**Toy robot foot gearbox: product brief**

**Who needs it**
- We supply complete feet for a skating toy robot to a large toy maker, who reopens our price every year.
- The robot has two feet and steers by running them at different speeds.

**What it is**
- A motor gearbox with two wheels in line, which sits inside the robot's shoe.
- One version serves both feet. The two shoes are mirror images.

**Volume and price**
- 300,000 units a year.
- Aim: US$1.20 each, motor included. Bought parts must have more than one source.

**Drive**
- Brushed F130 motor, 3 V, 1 W: 7,000 rpm at 0.6 mN m, 2.5 mN m stalled. Can 20 mm across, 15 mm over the flats, 25 mm long; bearing bosses 6 and 10 mm; shaft 2 mm.
- Reduction 50.4 : 1, which the robot's motion program assumes.
- At least 0.13 m/s, and 1.5 N of push with half the robot (0.4 kg) on the foot.
- With one wheel blocked, the drive takes a stall of 0.08 N m at that wheel.
- A child can push the robot along with the motor off.

**Load and mass**
- 8 N: the whole robot on one foot.
- At most 60 g.

**Fit in the shoe**
- Holes in the side walls on both wheel axes, 77.4 mm apart: 5.7 mm on the outer side, 5.2 mm on the inner.
- Walls 9.5 mm (outer) and 21 mm (inner) from the ankle's middle plane.
- Upright ankle socket midway between the axes: 23.2 mm round with flats 18.2 mm apart, from 26 to 49 mm above the axes, open on top and with a slot in the outer side for two leads.
- Elsewhere nothing higher than 27 mm above the axes.
- Overall at most 115 mm long, 42 mm wide and 68 mm high.

**Use**
- Hard floors and short carpet, with fluff; at least 1.5 mm clear under the housing.
- 50 hours of play.
- EN 71-1: no small part may come loose.

The designer's answer:

**What the brief comes down to**

At 7,000 rpm and 50.4 : 1 the wheels turn at 139 rpm. Running torque at the wheels is 0.6 mN m × 50.4 × 0.66 = 20 mN m, taking 90% for each of four meshes. Three load cases matter: 8 N on a single wheel when the robot tips, a stall with one wheel blocked, and a child pushing the wheels round. The price rules out anything that needs adjusting.

**1. Where the motor goes: upright in the ankle**

Lying on top of the gears, the can would start at the 19.8 mm roof and end near 35 mm, against a limit of 27 mm. Lying across the foot behind the gears, can and rear boss take 27 mm and the gears 6.7 mm, and the shoe's walls stand only 30.5 mm apart. The ankle socket has room: a 20.3 mm seat inside a 23 mm tower leaves walls of 1.35 mm. The tags face outward near the top, where the leads arrive.

**2. Turning the corner: pinion and crown gear**

The motor's shaft points down and the wheel axles lie across it. A worm would need its wheel to one side of the shaft, and a steep reduction in one worm stage resists being driven backward, so a pushed robot would skid or strip teeth. A bevel pair needs both gears set along their axes. A spur pinion in a crown gear needs only one setting. The pinion's 3 mm face covers the crown's 1.2 mm teeth with at least 0.7 mm over at each end, so the motor's 0.2 mm end play does no harm.

The crown gear does need backing. Its bore has 0.2 mm of play over 7.2 mm, which would let the teeth lean back by about 0.27 mm, out of 0.88 mm of overlap. A curved pad in the case stands 0.05 mm behind the rim, under the pinion.

**3. Driving both wheels from the middle**

With 0.4 kg on the foot and rubber at a friction of about 0.7, two driven wheels can push 2.7 N. One driven wheel gives about 1.4 N, below the 1.5 N asked. Bare plastic treads at about 0.25 give 1 N. So both wheels are driven and both have tyres.

The crown gear's own pinion drives a step gear on each side, and the two trains are alike end for end. Turned round, the same unit fits the mirrored shoe, so one set of moulds serves both feet.

The stages are 42/10 × 48/10 × 25/10 = 50.4.

**4. Reaching the axle under a low roof**

Step gear and axle are 28.5 mm apart. A direct 10 to 25 pair over that distance would need an axle gear about 41 mm across, on a 20 mm wheel. A 40-tooth idler bridges the gap without changing the ratio. It is 21.2 mm across and clears the roof by about 0.4 mm.

The axle gear sets the floor clearance. With 25 teeth it is 13.3 mm across, and the round lobe that guards it ends 2.0 mm above the floor. With 30 teeth the lobe would clear by only about 0.75 mm.

**5. Teeth that survive a stall**

If one train takes the whole stall, the step gear's pinion carries 2.5 × 4.2 × 4.8 × 0.81 = 41 mN m, or 16 N at its 2.5 mm pitch radius. With the load on one tooth's tip, and 3.4 mm of shared face, root bending comes to 25 to 29 MPa in step pinion, idler and axle gear. Acetal yields near 65 MPa and moist nylon near 45 MPa.

Every mesh pairs acetal with nylon, which wear less on each other than acetal on acetal. The 10-tooth pinions have shifted profiles against undercut.

**6. Wheels, axles and plain bearings**

A speed of 0.13 m/s needs at least 17.9 mm over the tyre. The tyre measures 20.8 mm when stretched on, which gives 0.15 m/s.

The 2.5 mm steel axle runs in straight 2.7 mm bores in the housing, about 6 mm long in the case and 3 mm in the cover. With 8 N on one tyre, 6.2 mm from the middle of the near bearing and 23.2 mm from the far one, bending is 39 N mm, or 25 MPa. The case's bore sees 6.3 N over 2.5 × 6.1 mm, or 0.4 MPa. Ball bearings would add four bought parts for no need. The bosses round these bores are also the posts that enter the shoe's holes, so the robot's weight goes almost straight from shoe to axle.

**7. A housing that opens in the motor's plane**

The seam runs through the motor's axis. Motor, gears and pins all go in from one side, and every bore draws with the mould. A seam level with the axles would put the pin seats across the draw and call for slides. The wheel openings run out through the case's back wall, so they need no slide either.

The walls are ABS, 1.2 mm thick with 1° of draft. A lip 0.5 mm thick and 0.8 mm high closes most of the seam against fluff.

**Making the pieces**

- Case and cover: injection-moulded ABS in two-plate moulds.
- Gears: moulded, acetal for motor pinion, step gears and axle gears, PA6 for crown gear and idlers. Teeth and bore lie in one mould half, to keep them concentric, and three pin gates fill each gear evenly.
- Wheels: moulded acetal. The tyre's groove needs two slides.
- Tyres: pressed natural rubber.
- Axles: C10C wire, pointed, knurled under wheel and gear, tumbled and nickel plated.
- Bought: the motor, five ISO 2338 pins of 2 × 16 mm, four 2 × 7 mm screws for plastics.

**Putting it together**

1. Lay the case on its back and press in the five pins. Crush ribs hold them upright.
2. Grease the pins, the crown's pad and the axle bores.
3. Stretch each tyre on its wheel, and put the wheel in from below.
4. Press an axle gear on each axle, then press the axle through the wheel with an anvil under the case's boss.
5. Drop in crown gear, step gears and idlers, and grease the teeth.
6. Press the pinion on the motor and lay the motor in its saddles.
7. Fit the cover. Funnels gather the axle tips, and two pegs locate the tower.
8. Drive four screws. The inner pair closes the saddles on the motor's front boss.

The shoe's two leads are soldered to the tags through the window. For service, the unit comes out of the shoe and the leads are unsoldered; four screws then free the cover, and the motor lifts out. A wheel comes off only by pressing out its axle.

**Check against the brief**

| Target | Verdict |
|---|---|
| 50.4 : 1 | Met, exactly |
| 3 V, 1 W motor | Met, F130 |
| 0.13 m/s | Met, 0.15 m/s at the motor's rated speed |
| 1.5 N push | 1.9 N worked out (20 mN m over 10.4 mm); to be tested |
| Stall, 0.08 N m | Teeth met, about 29 MPa against 45 MPa for moist nylon; press fits to be tested |
| Pushed by hand | No self-locking stage; to be tested |
| 8 N on one foot | Axle met, 25 MPa, or about 50 with the knurl's notch, against a fatigue limit near 150 MPa; its bores met, 0.4 MPa against a yield near 40 MPa for ABS; tower to be tested |
| 60 g | About 50 g estimated; to be weighed |
| Shoe's holes, walls and socket | Met: posts 5.5 and 5 mm, tower 23 × 18 mm, cover and case 9 and 20.7 mm from the middle plane, posts aside |
| 27 mm above the axes | Met, 24.3 mm at the screw ears |
| 115 × 42 × 68 mm | Met, 104 × 36.9 × 61.2 mm |
| 1.5 mm floor clearance | Met, 2.0 mm; 1.5 mm left with a tyre pressed flush with its flanges and the axle's play taken up |
| Fluff, 50 hours | To be tested |
| EN 71-1 | Wheels are trapped, tyres keyed; to be tested |
| More than one source | Met for pins and screws; a second maker for the motor's knurled shaft is still to be confirmed |
| US$1.20 | Not costed; parts, moulds and assembly must be priced before release. Served by slide-free housing moulds, plain bearings, one version for both feet, and all but the wheels put in from one side |

**Weak spots**

- The wheel arches are open to the gear room, so fluff picked up by a wheel can reach the gears. The lip guards only the seam. This stays open: the case needs a shield between wheel and gears, unless the fluff test shows that they stay free.
- No screw stands above the tower's foot. Higher up the pegs only locate, and the ankle socket limits how far the halves can part.
- The tyres run 15 mm to one side of the ankle's middle plane, so the leg must hold the foot upright. The toy maker has yet to confirm that it can take 8 N × 15 mm = 0.12 N m.
- The cover supports the ends of the step and idler pins over only about 1.1 mm. Even an idler pin's whole load at a stall, at most 35 N, would press the ABS there with 16 MPa, below its yield.

design.py (build123d, millimetres) builds the pieces and their assembly, and ends with product, the parts list, where each made piece names the folder of its shop programs. Its other words: bodies: what moves as one, the first standing still; joins: how the copies of a body hold; joints: a tree, each at 0 in the pose drawn; couples: gears, screws, belts and cables; rolls: how it runs on the floor; order: each copy with the way it comes from, and how far; show: about six seconds of the product at work; stands: false if it is held, hung or bolted down; along: threaded on before the wire is fixed; part_of: the larger machine; carries: the load of its use; yearly: how many are made in a year; spec: the ratings, loads, sizes and flows of such a product; drives: what moves each axis; tools: tool points with their payload.

FILE: design.py
"""Toy robot foot gearbox: one F130 motor drives two wheels through 50.4 : 1."""
from collections import namedtuple
from functools import cache
from math import acos, atan2, copysign, cos, degrees, pi, radians, sin, sqrt, tan

from build123d import *


# Places are (x along the foot, height over the axles). A level is a distance from the seam, positive toward the cover.
AXLE, IDLER, STEP, CROWN = (38.7, 0), (24.3, 7.5), (11.5, 8.5), (0, 7.3)
INNER_EAR, OUTER_EAR, PEG = (12.8, 21.1), (39.1, 14), (8.4, 48.9)

# Housing
WALL, DRAFT, EDGE_R, BOSS_EDGE_R, LEAD_IN = 1.2, 1, 0.8, 0.5, 0.3
SOLE, ROOF, HALF_DEPTH = -5.1, 19.8, 7.2
SHOULDER_X, SHOULDER_R = 26, 12
ARCH_R, ARCH_DEPTH = 13.3, 20.7
LOBE_R, LOBE_DEPTH = 8.4, 4
TOWER_D, TOWER_FLAT, TOWER_TOP, TOWER_WALL = 23, 9, 49.3, 1.4
TOWER_EDGE_R, TOWER_BLEND_R = 1.2, 2.5
WINDOW_W, WINDOW_LOW, WINDOW_HIGH = 18.2, 39.1, 46.9
HUMP_D, HUMP_TOP, CASE_HUMP_TOP = 3.8, 1.8, 2.7
CAP_D, CAP_TOP = 5, 8.7
AXLE_BOSS_D, AXLE_BOSS_TOP = 5.5, 11.6
EAR_D, EAR_TOP, COUNTERBORE_D = 6.4, 5, 4.3
CASE_EAR_D, CASE_EAR_TOP = 4.4, 4.5
NOTCH = 0.6
CASE_CAP_TOP, CASE_AXLE_BOSS_TOP = 9.8, 25.3
LIP_W, LIP_H, LIP_PLAY, LIP_BREAK_D = 0.5, 0.8, 0.15, 8.4  # stepped seam, broken at the ears
TOWER_LIP, LIP_END_PLAY = (26, 45), 0.2
PEG_D, PEG_H, PEG_PLAY, PEG_BOSS_D, STOP_W = 1.4, 0.9, 0.2, 2.9, 0.9
INSIDE_R = 0.3
THRUST_D, LAND, RELIEF, NECK_W, SHUT_OFF = 4.6, 2.4, 0.15, 19, 3
SCREW_D, SCREW_L, HEAD_D, HEAD_H, SCREW_SEAT, PILOT_D, CLEARANCE_D = 2, 7, 3.5, 1.4, 2.8, 1.6, 2.3  # 4 of thread in the case

# Motor, to the sizes of the 130 frame
CAN_D, CAN_FLATS, CAN_L, MOTOR_FACE = 20, 15, 25, 21.6
MOTOR_PLAY, MOTOR_END_PLAY = 0.15, 0.2
NOSE_PINCH = 0.04  # the inner screws draw the saddles shut on the motor's nose
END_CAP_L, END_CAP_R, CAN_SEAM = 2, 1.7, 0.3
NOSE_D, NOSE_L, TAIL_D, TAIL_L = 6, 1.6, 10, 2
SHAFT_D, SHAFT_OUT, SHAFT_L, BUSH_PLAY = 2, 9.5, 38, 0.04
SHAFT_KNURL_D = 2.15  # over the crests of the straight knurl at the shaft's tip
BLOCK_W, BLOCK_H, BLOCK_OUT, BLOCK_R = 8.6, 5, 9, 1.2
TAG_X, TAG_HEIGHT, TAG_OUT, TAG_T, TAG, TAG_EYE = 5.8, 21.8, 8.6, 0.3, (3.1, 2.1), (1.7, 0.9)

# Gears: 42/10 x 48/10 x 25/10 = 50.4
Teeth = namedtuple("Teeth", "count module shift addendum thinning")
PINION_TEETH = Teeth(10, 0.45, 0.45, 0.95, 0)
CROWN_PINION_TEETH = Teeth(10, 0.4, 0.45, 0.98, 0)
STEP_WHEEL_TEETH = Teeth(48, 0.4, -0.6, 1.05, 0.06)
STEP_PINION_TEETH = Teeth(10, 0.5, 0.5, 0.95, 0)
IDLER_TEETH = Teeth(40, 0.5, 0.1, 1.1, 0.02)
AXLE_TEETH = Teeth(25, 0.5, -0.25, 1, 0)
PRESSURE_ANGLE, DEDENDUM = radians(20), 1.25
CROWN_COUNT, CROWN_INNER_R, CROWN_R, CROWN_BACKLASH = 42, 9, 10.2, 0.09
RATIO = CROWN_COUNT / PINION_TEETH.count * STEP_WHEEL_TEETH.count / CROWN_PINION_TEETH.count * AXLE_TEETH.count / STEP_PINION_TEETH.count

# Levels and fits of the gears
FRONT_THRUST, BACK_THRUST, CROWN_FRONT, CROWN_BACK = 5.4, -1.3, 1.8, -5.4
BACK_PLAY, FRONT_PLAY, AXLE_END_PLAY, PIN_END_PLAY = 0.1, 0.3, 0.25, 0.5
CROWN_TIP, CROWN_ROOT, CROWN_COLLAR_D = -2, -3.1, 5.5
CROWN_PLAY, CROWN_CLEARANCE, PAD_R, PAD_ARC = 0.05, 0.5, 9.5, 60  # a pad behind the crown's rim holds its teeth in the motor pinion
STEP_FACE, IDLER_FACE, AXLE_GEAR_FACE = (-1.1, 1.1), (1.8, 5.2), (1.4, 5.2)
PINION_FACE, PINION_HUB_L, PINION_GAP, PINION_RELIEF = 3, 3, 3, 0.05
PIN_D, PIN_L, PIN_BACK = 2, 16, -8.7  # ISO 2338, pressed to the floor of the case's seats, a slip fit in the cover's
CRUSH_RIBS, CRUSH_RIB_R, CRUSH_RIB_L, PIN_PRESS = 4, 0.3, 3, 0.04  # in each of the case's pin seats
HUB_D, AXLE_HUB_D, WEB, RIM, BORE_LEAD = 4.2, 5.2, 1.2, 1.3, 0.2
RUNNING_PLAY, SLIP_PLAY, PRESS = 0.2, 0.1, 0.08
# Grease: 0.3 g of silicone grease with PTFE, on all teeth, pins and thrust faces, the crown's pad and the axles' bearings

# Wheels
WHEEL_D, WHEEL_RIM, WHEEL_FACE, GROOVE = 20, 1.8, (-18.4, -5), (-17, -13.5)
TYRE_D, TYRE_EDGE_R = 20.4, 0.4  # stands proud of the roller
GROOVE_D, GROOVE_DRAFT, WHEEL_WALL, WHEEL_HUB_BACK, RIBS, RIB_T = 17.4, 0.05, 1.4, -17.8, 6, 1
TYRE_STRETCH, KEYS, KEY_W, KEY_H = 0.5, 4, 1.2, 0.6  # keys in the groove drive the tyre
AXLE_D, AXLE_L, AXLE_BACK = 2.5, 35, -25  # runs in straight bores, 6 of it in the case and 3 in the cover
AXLE_POINT, AXLE_FUNNEL, LOBE_LEAD = 0.5, 0.8, 0.5  # in the open case an axle's tip can lean about 1, and the cover gathers it from 1.4
GRIP, KNURLS = 6.5, ((-17, -12), (-0.5, 4.5))  # under wheel and gear

# Rings of pin gates (radius, level), clear of every bore and running face
GATES, GATE_WELL_D, GATE_WELL = 3, 1.6, 0.3
PINION_GATES = (1.55, PINION_FACE + PINION_HUB_L)
CROWN_GATES = (4, CROWN_ROOT - WEB + GATE_WELL)
STEP_GATES = (4, (sum(STEP_FACE) - WEB) / 2)
IDLER_GATES = (4, (sum(IDLER_FACE) + WEB) / 2)
AXLE_GEAR_GATES = (3.4, (sum(AXLE_GEAR_FACE) + WEB) / 2)
WHEEL_GATES = (8.6, WHEEL_FACE[0] + GATE_WELL)

PIN_SEAT, SOCKET_DEPTH = PIN_BACK + PIN_L + PIN_END_PLAY, PEG_H + PEG_PLAY
SLOPE = tan(radians(DRAFT))
ON_BASE = (Align.CENTER, Align.CENTER, Align.MIN)


def both(*places):
    """The places at both ends of the foot."""
    return [(side * x, y) for x, y in places for side in (-1, 1)]


AXLES, EARS, PEGS = both(AXLE), both(INNER_EAR, OUTER_EAR), both(PEG)
PINS = [CROWN, *both(STEP, IDLER)]
CENTRE = [(0, 0)]


def posts(places, d, root, tip, mode=Mode.ADD):
    """Round posts or pockets, d across at the root and drafted toward the tip."""
    with Locations(*[(x, y, root) for x, y in places]):
        Cone(d / 2, d / 2 - abs(tip - root) * SLOPE, abs(tip - root), rotation=(180 * (tip < root), 0, 0), align=ON_BASE, mode=mode)


def lead_ins(places, d, mouth, inward, lead=LEAD_IN):
    """Chamfers at the mouths of holes that run up (1) or down (-1)."""
    with Locations(*[(x, y, mouth) for x, y in places]):
        Cone(d / 2 + lead, d / 2, lead, rotation=(180 * (inward < 0), 0, 0), align=ON_BASE, mode=Mode.SUBTRACT)


def holes(places, d, mouth, end, lead=LEAD_IN, land=LAND, relief=0):
    """Cored holes: a lead-in at the mouth, a drafted guide (relieved before a press seat), and a straight land at the far end."""
    way, guide = copysign(1, end - mouth), max(abs(end - mouth) - land, 0)
    with Locations(*[(x, y, min(mouth, end)) for x, y in places]):
        Cylinder(d / 2, abs(end - mouth), align=ON_BASE, mode=Mode.SUBTRACT)
    if guide:
        posts(places, d + 2 * (relief + guide * SLOPE), mouth, mouth + way * guide, Mode.SUBTRACT)
    if relief:
        lead_ins(places, d, mouth + way * guide, way, relief)
    lead_ins(places, d, mouth, way, lead + relief + guide * SLOPE)


def bore(d, mouth, end, land=None):
    """A hub's bore, chamfered where its shaft enters."""
    holes(CENTRE, d, mouth, end, BORE_LEAD, land or abs(end - mouth), RELIEF if land else 0)


def axle_bearings(mouth, end, lead):
    """The axles' bores, straight from the lead-in to the boss's end."""
    holes(AXLES, AXLE_D + RUNNING_PLAY, mouth, end, lead, land=end - mouth)


def polar(r, angle):
    return (r * cos(angle), r * sin(angle))


def ring(r, count):
    """Places evenly spaced round the origin."""
    return [polar(r, 2 * pi * k / count) for k in range(count)]


def gate_wells(r, floor):
    """Wells in a back face that keep the gates' scars under it."""
    posts(ring(r, GATES), GATE_WELL_D, floor - GATE_WELL, floor, Mode.SUBTRACT)


def strip(width, low, high, x=0, mode=Mode.ADD):
    """A rectangle between two heights."""
    with Locations((x, (low + high) / 2)):
        Rectangle(width, high - low, mode=mode)


def edges_at(part, level):
    """The edges that lie flat at a level."""
    return part.edges().filter_by(lambda edge: all(abs((edge @ t).Z - level) < 1e-4 for t in (0, 0.4, 1)))


def body_outline(inset=0):
    """The gear room's side: flat sole, flat roof and round shoulders."""
    with BuildSketch() as outline:
        strip(2 * (SHOULDER_X + SHOULDER_R - inset), SOLE + inset, ROOF - inset)
        fillet(outline.vertices().group_by(Axis.Y)[-1], SHOULDER_R - inset)
    return outline.sketch


def arch_outline(inset=0):
    """Both wheel arches, cut off at the sole."""
    with BuildSketch() as outline:
        with Locations(*AXLES):
            Circle(ARCH_R - inset)
        strip(4 * AXLE[0], -2 * ARCH_R, SOLE + inset, mode=Mode.SUBTRACT)
    return outline.sketch


def seam_outline(inset=0):
    """Body, arches and the lobes under the axle gears."""
    with BuildSketch() as outline:
        add([body_outline(inset), arch_outline(inset)])
        with Locations(*AXLES):
            Circle(LOBE_R - inset)
    return outline.sketch


def lip_outline(play=0, end_play=0):
    """The tongue on the inner half of the wall; with play, the rebate that takes it."""
    with BuildSketch() as lip:
        add(seam_outline(WALL - LIP_W - play))
        add(seam_outline(WALL + 2 * play), mode=Mode.SUBTRACT)
        for x, y in EARS:
            reach = LIP_BREAK_D / 2 - end_play
            strip(2 * reach, y - reach, y + reach, x, Mode.SUBTRACT)
        strip(2 * INNER_EAR[0], CROWN[1], ROOF, mode=Mode.SUBTRACT)
        for side in (-1, 1):
            strip(LIP_W + 2 * play, TOWER_LIP[0] - end_play, TOWER_LIP[1] + end_play, side * (CAN_D / 2 + MOTOR_PLAY + LIP_W / 2))
    return lip.sketch


def half_can(d, flat, low, high):
    """Half of an upright, flatted drum with drafted ends."""
    with BuildPart() as can:
        with BuildSketch():
            strip(2 * d, low, high)
        extrude(amount=flat, taper=DRAFT)
        Cylinder(d / 2, 3 * high, rotation=(90, 0, -90), mode=Mode.INTERSECT)
    return can.part


def tower(hump_top):
    """Half of the motor tower, with the humps for the pegs."""
    with BuildPart() as half:
        add(half_can(TOWER_D, TOWER_FLAT, ROOF, TOWER_TOP))
        fillet(edges_at(half, TOWER_FLAT).filter_by(Axis.Y), TOWER_BLEND_R)
        for end, radius in ((-1, TOWER_EDGE_R), (0, EDGE_R)):
            fillet(half.faces().sort_by(Axis.Y)[end].edges().filter_by(lambda edge: edge.center().Z > 1), radius)
        add(bosses(PEGS, HUMP_D, 0, hump_top, EDGE_R))
    return half.part


def bosses(places, d, root, top, edge_r=BOSS_EDGE_R):
    """Drafted bosses or pockets with a rounded edge at the top."""
    with BuildPart() as row:
        posts(places, d, root, top)
        fillet(edges_at(row, top), edge_r)
    return row.part


@cache
def motor_room():
    """Half of the seat of a 130 motor: flats against turning, saddles for its two bearing bosses, stops over its end cap."""
    nose, tail = (NOSE_D - NOSE_PINCH) / 2, (TAIL_D + MOTOR_PLAY) / 2
    with BuildPart() as room:
        add(half_can(CAN_D + 2 * MOTOR_PLAY, CAN_FLATS / 2 + MOTOR_PLAY, MOTOR_FACE - CAN_FLATS / 2 * SLOPE, TOWER_TOP - TOWER_WALL))
        with BuildSketch(Plane.XY.offset(TOWER_FLAT)):
            for x, y in PEGS:
                strip(STOP_W + TOWER_FLAT * SLOPE, MOTOR_FACE + CAN_L + MOTOR_END_PLAY, y, x)
        extrude(amount=-TOWER_FLAT, taper=DRAFT, mode=Mode.SUBTRACT)
        posts(PEGS, PEG_BOSS_D + 2 * TOWER_FLAT * SLOPE, TOWER_FLAT, 0, Mode.SUBTRACT)
        for r, low, high in ((nose, ROOF, MOTOR_FACE + 1), (tail, MOTOR_FACE + CAN_L, TOWER_TOP)):
            with BuildSketch(Plane.XZ.offset(-high)):
                Circle(r)
            extrude(amount=high - low)
        with BuildSketch():  # the rounded mouth of the opening on top
            strip(tail + BOSS_EDGE_R, TOWER_TOP - BOSS_EDGE_R, TOWER_TOP, (tail + BOSS_EDGE_R) / 2)
            with Locations((tail + BOSS_EDGE_R, TOWER_TOP - BOSS_EDGE_R)):
                Circle(BOSS_EDGE_R, mode=Mode.SUBTRACT)
        revolve(axis=Axis.Y)
        split(bisect_by=Plane.XY)
    return room.part


@cache
def cover_room():
    with BuildPart() as room:
        with BuildSketch():
            add(seam_outline(WALL))
            strip(NECK_W, CROWN[1], MOTOR_FACE - TOWER_WALL)
            with Locations(*both(OUTER_EAR)):
                Circle(EAR_D / 2, mode=Mode.SUBTRACT)
        extrude(amount=HALF_DEPTH - WALL, taper=DRAFT)
        fillet(edges_at(room, HALF_DEPTH - WALL), INSIDE_R)
        posts(both(INNER_EAR), EAR_D, HALF_DEPTH, STEP_FACE[1] + 2 * FRONT_PLAY, Mode.SUBTRACT)
        add(motor_room())
    return room.part


@cache
def rebate():
    """The step that takes the case's lip. In the lobes its ledge is chamfered, to slide over the axle gears."""
    depth, mouth = LIP_H + LIP_END_PLAY, LOBE_R - WALL + LOBE_LEAD
    with BuildPart() as step:
        extrude(lip_outline(LIP_PLAY, LIP_END_PLAY), depth, dir=(0, 0, 1))
        with Locations(*[(x, y, depth) for x, y in AXLES]):
            Cone(mouth, mouth - WALL, WALL, align=ON_BASE)
    return step.part


@cache
def window():
    """The opening over the motor's solder tags."""
    with BuildPart() as opening:
        with BuildSketch(Plane.XY.offset(TOWER_FLAT)):
            strip(WINDOW_W, WINDOW_LOW, WINDOW_HIGH)
        extrude(amount=-TOWER_FLAT / 2, taper=DRAFT)
    return opening.part


@cache
def counterbore():
    """The room for a screw's head. It runs on through the cover's edge as a scallop with a rounded mouth."""
    mouth = COUNTERBORE_D / 2 + (HALF_DEPTH - SCREW_SEAT) * SLOPE
    with BuildPart() as room:
        with BuildSketch(Plane.XZ):
            with BuildLine():
                side = Polyline((mouth + EDGE_R, HALF_DEPTH), (0, HALF_DEPTH), (0, SCREW_SEAT), (COUNTERBORE_D / 2, SCREW_SEAT), (mouth, HALF_DEPTH - 1.2 * EDGE_R))
                TangentArc(side @ 1, side @ 0, tangent=side % 1)
            make_face()
        revolve(axis=Axis.Z)
    return room.part


@cache
def make_cover():
    """The shallow half, with the window and the counterbored ears."""
    inside = HALF_DEPTH - WALL
    with BuildPart() as cover:
        with BuildSketch():
            add(seam_outline())
            strip(2 * INNER_EAR[0], CROWN[1], INNER_EAR[1])
        extrude(amount=HALF_DEPTH, taper=DRAFT)
        fillet(edges_at(cover, HALF_DEPTH), EDGE_R)
        add(tower(HUMP_TOP))
        add(bosses(EARS, EAR_D, 0, EAR_TOP, LEAD_IN))
        add(bosses(PINS, CAP_D, HALF_DEPTH, CAP_TOP))
        add(bosses(AXLES, AXLE_BOSS_D, HALF_DEPTH, AXLE_BOSS_TOP, EDGE_R))
        add([cover_room(), window()], mode=Mode.SUBTRACT)

        # Thrust bosses and seats of pins and axles
        for places, level in (([CROWN], CROWN_FRONT), (both(STEP, IDLER), FRONT_THRUST)):
            posts(places, THRUST_D, inside, level + FRONT_PLAY)
            holes(places, PIN_D + SLIP_PLAY, level + FRONT_PLAY, PIN_SEAT)
        posts(AXLES, AXLE_BOSS_D, inside, FRONT_THRUST + AXLE_END_PLAY)
        axle_bearings(FRONT_THRUST + AXLE_END_PLAY, AXLE_BOSS_TOP, AXLE_FUNNEL)

        with Locations(*EARS):
            add(counterbore(), mode=Mode.SUBTRACT)
        holes(EARS, CLEARANCE_D, 0, SCREW_SEAT, BORE_LEAD)
        holes(PEGS, PEG_D + PEG_PLAY, 0, SOCKET_DEPTH, BORE_LEAD)
        add(rebate(), mode=Mode.SUBTRACT)
        with Locations(*both((AXLE[0] + sqrt(ARCH_R**2 - SOLE**2), SOLE))):  # notches at the seam's ends
            Box(2 * NOTCH, 2 * NOTCH, 2 * NOTCH, mode=Mode.SUBTRACT)
    return cover.part


@cache
def case_room():
    with BuildPart() as wells:
        extrude(arch_outline(WALL), ARCH_DEPTH - WALL, taper=DRAFT)
        fillet(edges_at(wells, ARCH_DEPTH - WALL).filter_by(GeomType.LINE, reverse=True), INSIDE_R)
    with BuildPart() as room:
        with BuildSketch():
            add(body_outline(WALL))
            strip(NECK_W, CROWN[1], MOTOR_FACE - TOWER_WALL)
        extrude(amount=HALF_DEPTH - WALL, taper=DRAFT)
        fillet(edges_at(room, HALF_DEPTH - WALL), INSIDE_R)
        add(bosses(AXLES, 2 * (LOBE_R - WALL), 0, LOBE_DEPTH - WALL, INSIDE_R))
        add([wells.part, motor_room()])
    return room.part


@cache
def wheel_mouths():
    """The openings under the arches. They run out through the back walls, so the mould needs no slide."""
    floor = SOLE + WALL + HALF_DEPTH * SLOPE
    width = 2 * sqrt((ARCH_R - WALL) ** 2 - SOLE**2)
    with BuildPart() as mouths:
        with BuildSketch(*[Plane.YZ.offset(x) for x, y in AXLES]):
            Polygon((-ARCH_R, LOBE_DEPTH), (floor, LOBE_DEPTH), (floor + (ARCH_DEPTH - LOBE_DEPTH) * tan(radians(SHUT_OFF)), ARCH_DEPTH), (-ARCH_R, ARCH_DEPTH), align=None)
        extrude(amount=ARCH_R, both=True)
        with BuildSketch(Plane.XY.offset(ARCH_DEPTH)):
            for x, y in AXLES:
                strip(width, -ARCH_R, y, x)
        extrude(amount=-ARCH_DEPTH, taper=DRAFT, mode=Mode.INTERSECT)
    return mouths.part


@cache
def make_case():
    """The deep half, with the wheel arches. It holds the gear pins and takes the screws."""
    inside, crown_disc = HALF_DEPTH - WALL, WEB - CROWN_ROOT
    with BuildPart() as arches:
        extrude(arch_outline(), ARCH_DEPTH, taper=DRAFT)
        fillet(edges_at(arches, ARCH_DEPTH).filter_by(GeomType.LINE, reverse=True), EDGE_R)
    with BuildPart() as cradles:  # the step gears' bosses are cut back for the crown gear's rim
        posts(both(STEP), CAP_D, inside, BACK_PLAY - BACK_THRUST)
        posts([CROWN], 2 * STEP[0] - LEAD_IN, 0, crown_disc + CROWN_CLEARANCE, Mode.SUBTRACT)
    with BuildPart() as pad:  # backs the crown's rim where the motor pinion pushes on it
        with BuildSketch(Plane.XY.offset(inside)):
            with BuildLine(mode=Mode.PRIVATE):
                spine = CenterArc(CROWN, PAD_R, 90 - PAD_ARC / 2, PAD_ARC)
            SlotArc(spine, WALL)
        extrude(amount=crown_disc + CROWN_PLAY - inside, taper=DRAFT)
        fillet(edges_at(pad, crown_disc + CROWN_PLAY), BORE_LEAD)
    with BuildPart() as case:
        with BuildSketch():
            add(body_outline())
            strip(2 * INNER_EAR[0], CROWN[1], INNER_EAR[1])
        extrude(amount=HALF_DEPTH, taper=DRAFT)
        fillet(edges_at(case, HALF_DEPTH), EDGE_R)
        add([arches.part, tower(CASE_HUMP_TOP)])
        add(bosses(AXLES, 2 * LOBE_R, 0, LOBE_DEPTH))
        add(bosses(EARS, CASE_EAR_D, 0, CASE_EAR_TOP))
        add(bosses(PINS, CAP_D, HALF_DEPTH, CASE_CAP_TOP))
        add(bosses(AXLES, CAP_D, ARCH_DEPTH, CASE_AXLE_BOSS_TOP))
        add([case_room(), wheel_mouths()], mode=Mode.SUBTRACT)

        # Thrust bosses and seats of pins and axles
        for places, top in (([CROWN], CROWN_PLAY - CROWN_BACK), (both(IDLER), BACK_PLAY - BACK_THRUST)):
            posts(places, THRUST_D, inside, top)
            holes(places, PIN_D + SLIP_PLAY, top, -PIN_BACK, BORE_LEAD, CRUSH_RIB_L)
        add([cradles.part, pad.part])
        holes(both(STEP), PIN_D + SLIP_PLAY, BACK_PLAY - BACK_THRUST, -PIN_BACK, BORE_LEAD, CRUSH_RIB_L)
        with Locations(*[(x, y, -PIN_BACK - CRUSH_RIB_L) for x, y in PINS]):  # crush ribs hold the pins upright and spare the bosses
            with PolarLocations((PIN_D - PIN_PRESS) / 2 + CRUSH_RIB_R, CRUSH_RIBS, 180 / CRUSH_RIBS):
                Cylinder(CRUSH_RIB_R, CRUSH_RIB_L, align=ON_BASE)
        posts(AXLES, CAP_D, ARCH_DEPTH - WALL, AXLE_END_PLAY - WHEEL_HUB_BACK)
        axle_bearings(AXLE_END_PLAY - WHEEL_HUB_BACK, CASE_AXLE_BOSS_TOP, LEAD_IN)

        holes(EARS, PILOT_D, 0, CASE_EAR_TOP, BORE_LEAD)
        posts(PEGS, PEG_D, 0, -PEG_H)
        chamfer(edges_at(case, -PEG_H), BORE_LEAD)
        extrude(lip_outline(), LIP_H, dir=(0, 0, -1))
    return case.part


def base_r(teeth):
    return teeth.module * teeth.count / 2 * cos(PRESSURE_ANGLE)


def root_r(teeth):
    return teeth.module * (teeth.count / 2 + teeth.shift - DEDENDUM)


def half_tooth(teeth, r):
    """Half the angle that an involute tooth takes at radius r."""
    pressure = acos(min(base_r(teeth) / r, 1))
    at_pitch = (pi / 2 + 2 * teeth.shift * tan(PRESSURE_ANGLE) - teeth.thinning / teeth.module) / teeth.count
    return at_pitch + tan(PRESSURE_ANGLE) - PRESSURE_ANGLE - tan(pressure) + pressure


def gear_outline(teeth, level):
    """Involute teeth with round roots; the first points along x."""
    tip = teeth.module * (teeth.count / 2 + teeth.shift + teeth.addendum)
    foot = max(base_r(teeth), root_r(teeth) + 0.3 * teeth.module)
    radii = [foot + (tip - foot) * share for share in (0, 0.15, 0.4, 0.7, 1)]
    pitch = 2 * pi / teeth.count
    with BuildSketch(Plane.XY.offset(level)) as outline:
        with BuildLine(mode=Mode.PRIVATE) as tooth:
            rise = Spline([polar(r, -half_tooth(teeth, r)) for r in radii])
            fall = Spline([polar(r, half_tooth(teeth, r)) for r in reversed(radii)])
            ThreePointArc(rise @ 1, (tip, 0), fall @ 0)
            ThreePointArc(fall @ 1, polar(root_r(teeth), pitch / 2), polar(foot, pitch - half_tooth(teeth, foot)))
        make_face([edge.rotate(Axis.Z, degrees(k * pitch)) for k in range(teeth.count) for edge in tooth.edges()])
    return outline.sketch


def crown_tooth():
    """A face-gear tooth: at each radius, the rack that the motor pinion rolls on there."""
    with BuildPart() as tooth:
        for share in (0, 0.2, 0.5, 1.1):
            r = CROWN_INNER_R + share * (CROWN_R - CROWN_INNER_R)
            rolling = r * PINION_TEETH.count / CROWN_COUNT
            flank = tan(acos(base_r(PINION_TEETH) / rolling))
            half = rolling * (pi / PINION_TEETH.count - half_tooth(PINION_TEETH, rolling)) - CROWN_BACKLASH / 2
            crest = min(CROWN_TIP, -base_r(PINION_TEETH) ** 2 / rolling)  # eased at the inner end, to clear the pinion's roots
            root, tip = (half - (level + rolling) * flank for level in (CROWN_ROOT, crest))
            with BuildSketch(Plane.YZ.offset(r)):
                Polygon((-root, CROWN_ROOT), (root, CROWN_ROOT), (tip, crest), (-tip, crest), align=None)
        loft()
    return tooth.part


def hub_roots(part, *levels):
    """The circles where a hub meets its web."""
    return [edges_at(part, level).filter_by(GeomType.CIRCLE).sort_by(SortBy.RADIUS)[0] for level in levels]


def make_motor_pinion():
    """Only the plain hub is pressed on the shaft's knurl. Under the teeth the bore clears the crests, so the roots take no hoop strain."""
    end = PINION_FACE + PINION_HUB_L
    with BuildPart() as pinion:
        extrude(gear_outline(PINION_TEETH, 0), PINION_FACE)
        posts(CENTRE, HUB_D, PINION_FACE, end)
        holes(CENTRE, SHAFT_KNURL_D - PRESS, 0, end, BORE_LEAD, PINION_HUB_L, PINION_RELIEF)
    return pinion.part


def make_crown_gear():
    """The flat back of its rim runs on the case's pad."""
    tooth = crown_tooth()
    with BuildPart() as crown:
        with BuildSketch(Plane.XY.offset(CROWN_ROOT)):
            Circle(CROWN_R + WEB)
        extrude(amount=-WEB)
        with PolarLocations(0, CROWN_COUNT):
            add(tooth)
        Cylinder(CROWN_R, -2 * CROWN_BACK, rotation=(0, 0, 180 / CROWN_COUNT), mode=Mode.INTERSECT)
        posts(CENTRE, HUB_D, CROWN_ROOT - WEB, CROWN_BACK)
        posts(CENTRE, CROWN_COLLAR_D, CROWN_ROOT, CROWN_TIP)
        fillet(hub_roots(crown, CROWN_ROOT - WEB, CROWN_ROOT), INSIDE_R)
        extrude(gear_outline(CROWN_PINION_TEETH, CROWN_TIP), CROWN_FRONT - CROWN_TIP)
        bore(PIN_D + RUNNING_PLAY, CROWN_BACK, CROWN_FRONT)
        gate_wells(*CROWN_GATES)
    return crown.part


def webbed_wheel(teeth, back, front):
    """A toothed rim on a web in its middle."""
    with BuildPart() as wheel:
        extrude(gear_outline(teeth, back), front - back)
        recess = (front - back - WEB) / 2
        for face, floor in ((front, front - recess), (back, back + recess)):
            add(bosses(CENTRE, 2 * (root_r(teeth) - RIM), face, floor, INSIDE_R), mode=Mode.SUBTRACT)
    return wheel.part


def make_step_gear():
    middle = sum(STEP_FACE) / 2
    with BuildPart() as gear:
        add(webbed_wheel(STEP_WHEEL_TEETH, *STEP_FACE))
        extrude(gear_outline(STEP_PINION_TEETH, middle), FRONT_THRUST - middle)
        posts(CENTRE, CAP_D, middle, BACK_THRUST)
        fillet(hub_roots(gear, middle - WEB / 2), INSIDE_R)
        bore(PIN_D + RUNNING_PLAY, BACK_THRUST, FRONT_THRUST)
    return gear.part


def make_idler():
    middle = sum(IDLER_FACE) / 2
    with BuildPart() as gear:
        add(webbed_wheel(IDLER_TEETH, *IDLER_FACE))
        for end in (BACK_THRUST, FRONT_THRUST):
            posts(CENTRE, HUB_D, middle, end)
        fillet(hub_roots(gear, middle - WEB / 2, middle + WEB / 2), INSIDE_R)
        bore(PIN_D + RUNNING_PLAY, BACK_THRUST, FRONT_THRUST)
    return gear.part


def make_axle_gear():
    middle = sum(AXLE_GEAR_FACE) / 2
    with BuildPart() as gear:
        add(webbed_wheel(AXLE_TEETH, *AXLE_GEAR_FACE))
        for end in (WHEEL_FACE[1], FRONT_THRUST):  # the long hub stops against the wheel
            posts(CENTRE, AXLE_HUB_D, middle, end)
        fillet(hub_roots(gear, middle - WEB / 2, middle + WEB / 2), INSIDE_R)
        bore(AXLE_D - PRESS, WHEEL_FACE[1], FRONT_THRUST, GRIP)
    return gear.part


def key_outline():
    """The keys across the groove's floor, and the tyre's notches for them."""
    with BuildSketch(Plane.XY.offset(GROOVE[0] - GROOVE_DRAFT)) as keys:
        with PolarLocations(GROOVE_D / 2, KEYS):
            Rectangle(2 * KEY_H, KEY_W)
        fillet(keys.vertices(), BORE_LEAD)
    return keys.sketch


def make_wheel():
    """A roller with a groove for the tyre, cored from both sides to a ribbed web."""
    (back, front), tread, groove = WHEEL_FACE, WHEEL_D / 2, GROOVE_D / 2
    web = (GROOVE[1], GROOVE[1] + WHEEL_WALL)
    with BuildPart() as wheel:
        with BuildSketch(Plane.XZ):
            Polygon((0, back), (tread, back), (tread, GROOVE[0] - GROOVE_DRAFT), (groove, GROOVE[0]), (groove, GROOVE[1]),
                    (tread, GROOVE[1] + GROOVE_DRAFT), (tread - (front - GROOVE[1]) * SLOPE, front), (0, front), align=None)
        revolve(axis=Axis.Z)
        fillet(edges_at(wheel, front), BORE_LEAD)
        extrude(key_outline(), GROOVE[1] - GROOVE[0] + 2 * GROOVE_DRAFT)
        posts(CENTRE, WHEEL_D - 2 * WHEEL_RIM, front, web[1], Mode.SUBTRACT)
        posts(CENTRE, GROOVE_D - 2 * WHEEL_WALL, back, web[0], Mode.SUBTRACT)
        posts(CENTRE, AXLE_HUB_D, web[1], front)
        posts(CENTRE, AXLE_HUB_D, web[0], WHEEL_HUB_BACK)
        fillet([edge for level in web for edge in edges_at(wheel, level) if edge.radius < groove - INSIDE_R], INSIDE_R)
        with BuildSketch(Plane.XY.offset(web[1])):
            with PolarLocations(tread / 2, RIBS):
                Rectangle(tread - 2 * RIB_T, RIB_T)
        extrude(amount=(front - web[1]) / 2, taper=DRAFT)
        bore(AXLE_D - PRESS, front, WHEEL_HUB_BACK, GRIP)
        gate_wells(*WHEEL_GATES)
    return wheel.part


def make_tyre():
    with BuildPart() as tyre:
        with BuildSketch(Plane.XY.offset(GROOVE[0])):
            Circle(TYRE_D / 2)
            Circle((GROOVE_D - TYRE_STRETCH) / 2, mode=Mode.SUBTRACT)  # as moulded; stretched on, the tyre is 20.8 across
        extrude(amount=GROOVE[1] - GROOVE[0])
        fillet(tyre.edges().filter_by(GeomType.CIRCLE).group_by(SortBy.RADIUS)[-1], TYRE_EDGE_R)
        extrude(key_outline(), GROOVE[1] - GROOVE[0] + 2 * GROOVE_DRAFT, mode=Mode.SUBTRACT)
    return tyre.part


def rod(d, length, point):
    with BuildPart() as bar:
        Cylinder(d / 2, length, align=ON_BASE)
        chamfer(bar.edges().filter_by(GeomType.CIRCLE), point)
    return bar.part


def make_axle():
    return rod(AXLE_D, AXLE_L, AXLE_POINT)  # its two rolled knurls are drawn plain


def make_gear_pin():
    return rod(PIN_D, PIN_L, BORE_LEAD)


def make_motor():
    """Can, end cap, brush block and solder tags. The front face lies at z = 0, and the shaft points down."""
    with BuildPart() as motor:
        with BuildSketch() as can:
            Circle(CAN_D / 2)
            Rectangle(CAN_D, CAN_FLATS, mode=Mode.INTERSECT)
        extrude(amount=CAN_L)
        fillet(edges_at(motor, 0), EDGE_R)
        fillet(edges_at(motor, CAN_L).filter_by(GeomType.CIRCLE), END_CAP_R)
        with BuildSketch(Plane.XY.offset(CAN_L - END_CAP_L)):  # the seam between can and end cap
            Circle(CAN_D)
            offset(can.sketch, -CAN_SEAM, mode=Mode.SUBTRACT)
        extrude(amount=CAN_SEAM, mode=Mode.SUBTRACT)
        with Locations((0, 0, -NOSE_L)):
            Cylinder(NOSE_D / 2, NOSE_L, align=ON_BASE)
        with Locations((0, 0, CAN_L)):
            Cylinder(TAIL_D / 2, TAIL_L, align=ON_BASE)
        with BuildSketch(Plane.YZ) as block:
            strip(BLOCK_OUT, CAN_L - BLOCK_H, CAN_L, -BLOCK_OUT / 2)
            fillet(block.vertices().group_by(Axis.X)[0].sort_by(Axis.Y)[-1], BLOCK_R)
        extrude(amount=BLOCK_W / 2, both=True)
        with BuildSketch(Plane.XZ.offset(TAG_OUT - TAG_T)):
            with Locations(*both((TAG_X, TAG_HEIGHT))):
                Rectangle(*TAG)
                Rectangle(*TAG_EYE, mode=Mode.SUBTRACT)
        extrude(amount=TAG_T)
        Cylinder((SHAFT_D + BUSH_PLAY) / 2, 2 * SHAFT_L, mode=Mode.SUBTRACT)
    return motor.part


def make_motor_rotor():
    with BuildPart() as shaft:
        add(rod(SHAFT_D, SHAFT_L, BORE_LEAD))
        with Locations((0, 0, SHAFT_OUT - PINION_GAP - PINION_FACE - PINION_HUB_L)):
            Cylinder(SHAFT_KNURL_D / 2, PINION_HUB_L, align=ON_BASE)  # the knurl is a plain band at its crests' size
    return shaft.part


def make_screw():
    """Blunt-ended pan-head screw for plastics, with a cross recess."""
    recess = (2, 0.5, 0.9)
    with BuildPart() as screw:
        with BuildSketch(Plane.XZ) as section:
            Polygon((0, -SCREW_L), (SCREW_D / 2 - LEAD_IN, -SCREW_L), (SCREW_D / 2, LEAD_IN - SCREW_L), (SCREW_D / 2, 0), (HEAD_D / 2, 0), (HEAD_D / 2, HEAD_H), (0, HEAD_H), align=None)
            fillet(section.vertices().group_by(Axis.Y)[-1].sort_by(Axis.X)[-1], EDGE_R)
        revolve(axis=Axis.Z)
        with Locations((0, 0, HEAD_H - recess[2])):
            for turn in (0, 90):
                Box(*recess, rotation=(0, 0, turn), align=ON_BASE, mode=Mode.SUBTRACT)
    return screw.part


AXLE_HEIGHT = TYRE_D / 2
ENDS = {"front": -1, "rear": 1}
CROWN_TURN = 90 + 180 / CROWN_COUNT  # a gap stands under the motor pinion


def point(place, side=1, level=0):
    """A place and a level in the product's frame."""
    return (side * place[0], -level, AXLE_HEIGHT + place[1])


def seat(place, side=1, level=0, turn=0):
    """Sets a piece's z along the axles, toward the cover."""
    return Location(point(place, side, level), (90, 0, turn))


def meshed(driver_at, driver, driver_turn, follower_at, follower, side):
    """The follower's turn that puts a gap against the driver's tooth."""
    line = degrees(atan2(follower_at[1] - driver_at[1], side * (follower_at[0] - driver_at[0])))
    return line + 180 + (180 + (line - driver_turn) * driver.count) / follower.count


STEP_TURN = {side: meshed(CROWN, CROWN_PINION_TEETH, CROWN_TURN, STEP, STEP_WHEEL_TEETH, side) for side in ENDS.values()}
IDLER_TURN = {side: meshed(STEP, STEP_PINION_TEETH, turn, IDLER, IDLER_TEETH, side) for side, turn in STEP_TURN.items()}
AXLE_TURN = {side: meshed(IDLER, IDLER_TEETH, turn, AXLE, AXLE_TEETH, side) for side, turn in IDLER_TURN.items()}
MOTOR_Z = AXLE_HEIGHT + MOTOR_FACE

if __name__ == "__main__":
    step_gear, idler, axle_gear = make_step_gear(), make_idler(), make_axle_gear()
    wheel, tyre, axle, gear_pin, screw = make_wheel(), make_tyre(), make_axle(), make_gear_pin(), make_screw()
    assembly = Compound(children=[
        Location((0, 0, AXLE_HEIGHT), (90, 180, 0)) * make_case(),  # Case-1
        Location((0, 0, AXLE_HEIGHT), (90, 0, 0)) * make_cover(),  # Cover-1
        Location((0, 0, MOTOR_Z)) * make_motor(),  # Motor-1
        Location((0, 0, MOTOR_Z - SHAFT_OUT)) * make_motor_rotor(),  # Motor rotor-1
        Location((0, 0, MOTOR_Z - PINION_GAP), (180, 0, 90)) * make_motor_pinion(),  # Motor pinion-1
        seat(CROWN, turn=CROWN_TURN) * make_crown_gear(),  # Crown gear-1
        *[seat(STEP, side, turn=turn) * step_gear for side, turn in STEP_TURN.items()],  # Step gear
        *[seat(IDLER, side, turn=turn) * idler for side, turn in IDLER_TURN.items()],  # Idler
        *[seat(AXLE, side, turn=turn) * axle_gear for side, turn in AXLE_TURN.items()],  # Axle gear
        *[seat(place, level=AXLE_BACK) * axle for place in AXLES],  # Axle
        *[seat(place) * wheel for place in AXLES],  # Wheel
        *[seat(place) * tyre for place in AXLES],  # Tyre
        *[seat(place, level=PIN_BACK) * gear_pin for place in PINS],  # Gear pin
        *[seat(place, level=SCREW_SEAT) * screw for place in EARS],  # Screw
    ])

MOTOR = "F130 brushed DC motor 3 V 1 W with solder tags and knurled shaft"
ACROSS, FROM_COVER = [0, 1, 0], [0, -1, 0]
ROLLER_SHIFT = (WHEEL_HUB_BACK - AXLE_END_PLAY - LOBE_DEPTH - sum(WHEEL_FACE)) / 2  # it goes in midway between lobe and boss, then drops over the boss
GEAR_PINS = [f"Gear pin-{n}" for n in range(1, len(PINS) + 1)]
TRAINS = [(n, end, side) for n, (end, side) in enumerate(ENDS.items(), 1)]

product = {
    "name": "Toy robot foot gearbox",
    "yearly": 300000,
    "part_of": "toy robot",
    "stands": False,  # the toy's shoe holds it by the tower and the axle bosses
    "pieces": {
        "Case": {"folder": "case", "material": "ABS", "finish": "white plastic"},
        "Cover": {"folder": "cover", "material": "ABS", "finish": "white plastic"},
        "Motor pinion": {"folder": "motor_pinion", "material": "acetal (POM)", "finish": "white plastic"},
        "Crown gear": {"folder": "crown_gear", "material": "PA6", "finish": "#ece6d4 plastic"},
        "Step gear": {"folder": "step_gear", "material": "acetal (POM)", "finish": "white plastic"},
        "Idler": {"folder": "idler", "material": "PA6", "finish": "#ece6d4 plastic"},
        "Axle gear": {"folder": "axle_gear", "material": "acetal (POM)", "finish": "white plastic"},
        "Wheel": {"folder": "wheel", "material": "acetal (POM)", "finish": "#b4b4b4 plastic"},
        "Tyre": {"folder": "tyre", "material": "rubber NR", "finish": "black rubber"},
        "Axle": {"folder": "axle", "material": "cold-heading steel C10C", "finish": "nickel"},
        "Motor": {"bought": MOTOR, "finish": "#8c8c8e paint", "material": "steel", "grams": 16},
        "Motor rotor": {"bought": MOTOR, "finish": "steel", "material": "steel", "grams": 1},  # the shaft alone; the armature is weighed with the can
        "Gear pin": {"bought": f"ISO2338 {PIN_D}x{PIN_L}"},
        "Screw": {"bought": f"thread-forming pan-head screw for plastics PB {SCREW_D} x {SCREW_L}", "finish": "zinc steel", "material": "steel",
                  "threads": [{"male": True, "d": SCREW_D, "pitch": -0.8, "from": [0, 0, 0], "to": [0, 0, -SCREW_L]}]},
    },
    "bodies": {
        "housing": ["Case-1", "Cover-1", "Motor-1"],
        "motor": ["Motor rotor-1", "Motor pinion-1"],
        "crown": ["Crown gear-1"],
        **{f"{end} step": [f"Step gear-{n}"] for n, end, side in TRAINS},
        **{f"{end} idler": [f"Idler-{n}"] for n, end, side in TRAINS},
        **{f"{end} wheel": [f"Axle-{n}", f"Axle gear-{n}", f"Wheel-{n}", f"Tyre-{n}"] for n, end, side in TRAINS},
    },
    "joins": [
        ["Motor pinion-1", "Motor rotor-1", "press"],  # on the shaft's knurl
        *[[pin, "Case-1", "press"] for pin in GEAR_PINS],  # between the crush ribs
        *[[f"{hub}-{n}", f"Axle-{n}", "press"] for n, end, side in TRAINS for hub in ("Axle gear", "Wheel")],  # on the axle's knurls
        # The tyres are stretched over the flanges, and are captive on the keys in their grooves.
    ],
    "joints": [
        {"name": "motor", "type": "hinge", "on": "housing", "moves": "motor", "at": [0, 0, MOTOR_Z], "axis": [0, 0, 1]},
        {"name": "crown", "type": "hinge", "on": "housing", "moves": "crown", "at": point(CROWN), "axis": ACROSS},
        *[{"name": f"{end} {name}", "type": "hinge", "on": "housing", "moves": f"{end} {name}", "at": point(place, side), "axis": ACROSS}
          for n, end, side in TRAINS for name, place in (("step", STEP), ("idler", IDLER), ("wheel", AXLE))],
    ],
    "couples": [
        {"follows": "crown", "drive": "motor", "ratio": -PINION_TEETH.count / CROWN_COUNT, "between": ["Crown gear-1", "Motor pinion-1"]},
        *[couple for n, end, side in TRAINS for couple in (
            {"follows": f"{end} step", "drive": "crown", "ratio": -CROWN_PINION_TEETH.count / STEP_WHEEL_TEETH.count, "between": [f"Step gear-{n}", "Crown gear-1"]},
            {"follows": f"{end} idler", "drive": f"{end} step", "ratio": -STEP_PINION_TEETH.count / IDLER_TEETH.count, "between": [f"Idler-{n}", f"Step gear-{n}"]},
            {"follows": f"{end} wheel", "drive": f"{end} idler", "ratio": -IDLER_TEETH.count / AXLE_TEETH.count, "between": [f"Axle gear-{n}", f"Idler-{n}"]})],
    ],
    # Supply: one rail of 3 V, 0.35 A running and 1.1 A stalled, from the fused H-bridge in the toy's trunk
    # The toy's two leads end on the motor's solder tags in the window; the gearbox has no cable, board or sensor of its own.
    "drives": [{"joint": "motor", "by": ["Motor-1", "Motor rotor-1"], "rated": 0.0006, "peak": 0.0025, "speed": 42000}],
    "tools": [{"on": "Case-1", "at": point((0, ROOF), level=-HALF_DEPTH), "payload_kg": 0.4}],  # half the toy, which bears on it through the shoe
    "rolls": {"along": [1, 0, 0], "wheels": [[f"{end} wheel", f"Tyre-{n}"] for n, end, side in TRAINS], "driven_by": "rear wheel"},
    "order": [
        {"put": ["Case-1"]},
        {"put": GEAR_PINS, "from": FROM_COVER, "travel": 20},  # then the pins, the crown's pad and the axles' bores are greased
        *[step for n, end, side in TRAINS for step in (
            {"group": f"{end} roller", "steps": [{"put": [f"Wheel-{n}"]}, {"put": [f"Tyre-{n}"], "from": ACROSS, "travel": 10}]},
            {"put": [f"@{end} roller"], "path": [[0, -ROLLER_SHIFT, 0], [0, 0, -30]]},
            {"group": f"{end} axle", "steps": [{"put": [f"Axle-{n}"]}, {"put": [f"Axle gear-{n}"], "from": FROM_COVER, "travel": 20}]},
            {"put": [f"@{end} axle"], "from": FROM_COVER, "travel": 40})],  # pressed through the roller, with an anvil under the case's boss
        {"put": ["Crown gear-1"], "from": FROM_COVER, "travel": 20},
        {"put": ["Step gear-1", "Step gear-2"], "from": FROM_COVER, "travel": 20},
        {"put": ["Idler-1", "Idler-2"], "from": FROM_COVER, "travel": 20},  # then all teeth, hub ends and axle tips are greased
        {"group": "drive", "steps": [{"put": ["Motor-1", "Motor rotor-1"]}, {"put": ["Motor pinion-1"], "from": [0, 0, -1], "travel": 12}]},
        {"put": ["@drive"], "from": FROM_COVER, "travel": 25},
        {"put": ["Cover-1"], "from": FROM_COVER, "travel": 20},
        {"put": [f"Screw-{n}" for n in range(1, len(EARS) + 1)], "from": FROM_COVER, "travel": 20},
    ],
    "show": [
        {"move": {"motor": -720 * RATIO}, "seconds": 3, "steady": True},
        {"move": {"motor": 0}, "seconds": 3, "steady": True},
    ],
    "carries": [{"on": ["Case-1"], "newtons": 8}],  # the whole toy on one foot
    "spec": {
        "volts": 3,
        "watts": 1,
        "grams": 50,
        "work": [{"drive": "motor", "by": "motor", "out": "rear wheel", "travel": 360 / RATIO, "newtons": 15, "rated": 0.6}],
        "loads": [{"joint": "rear wheel", "newton_metres": 0.08}],  # the motor stalled against one wheel
    },
}
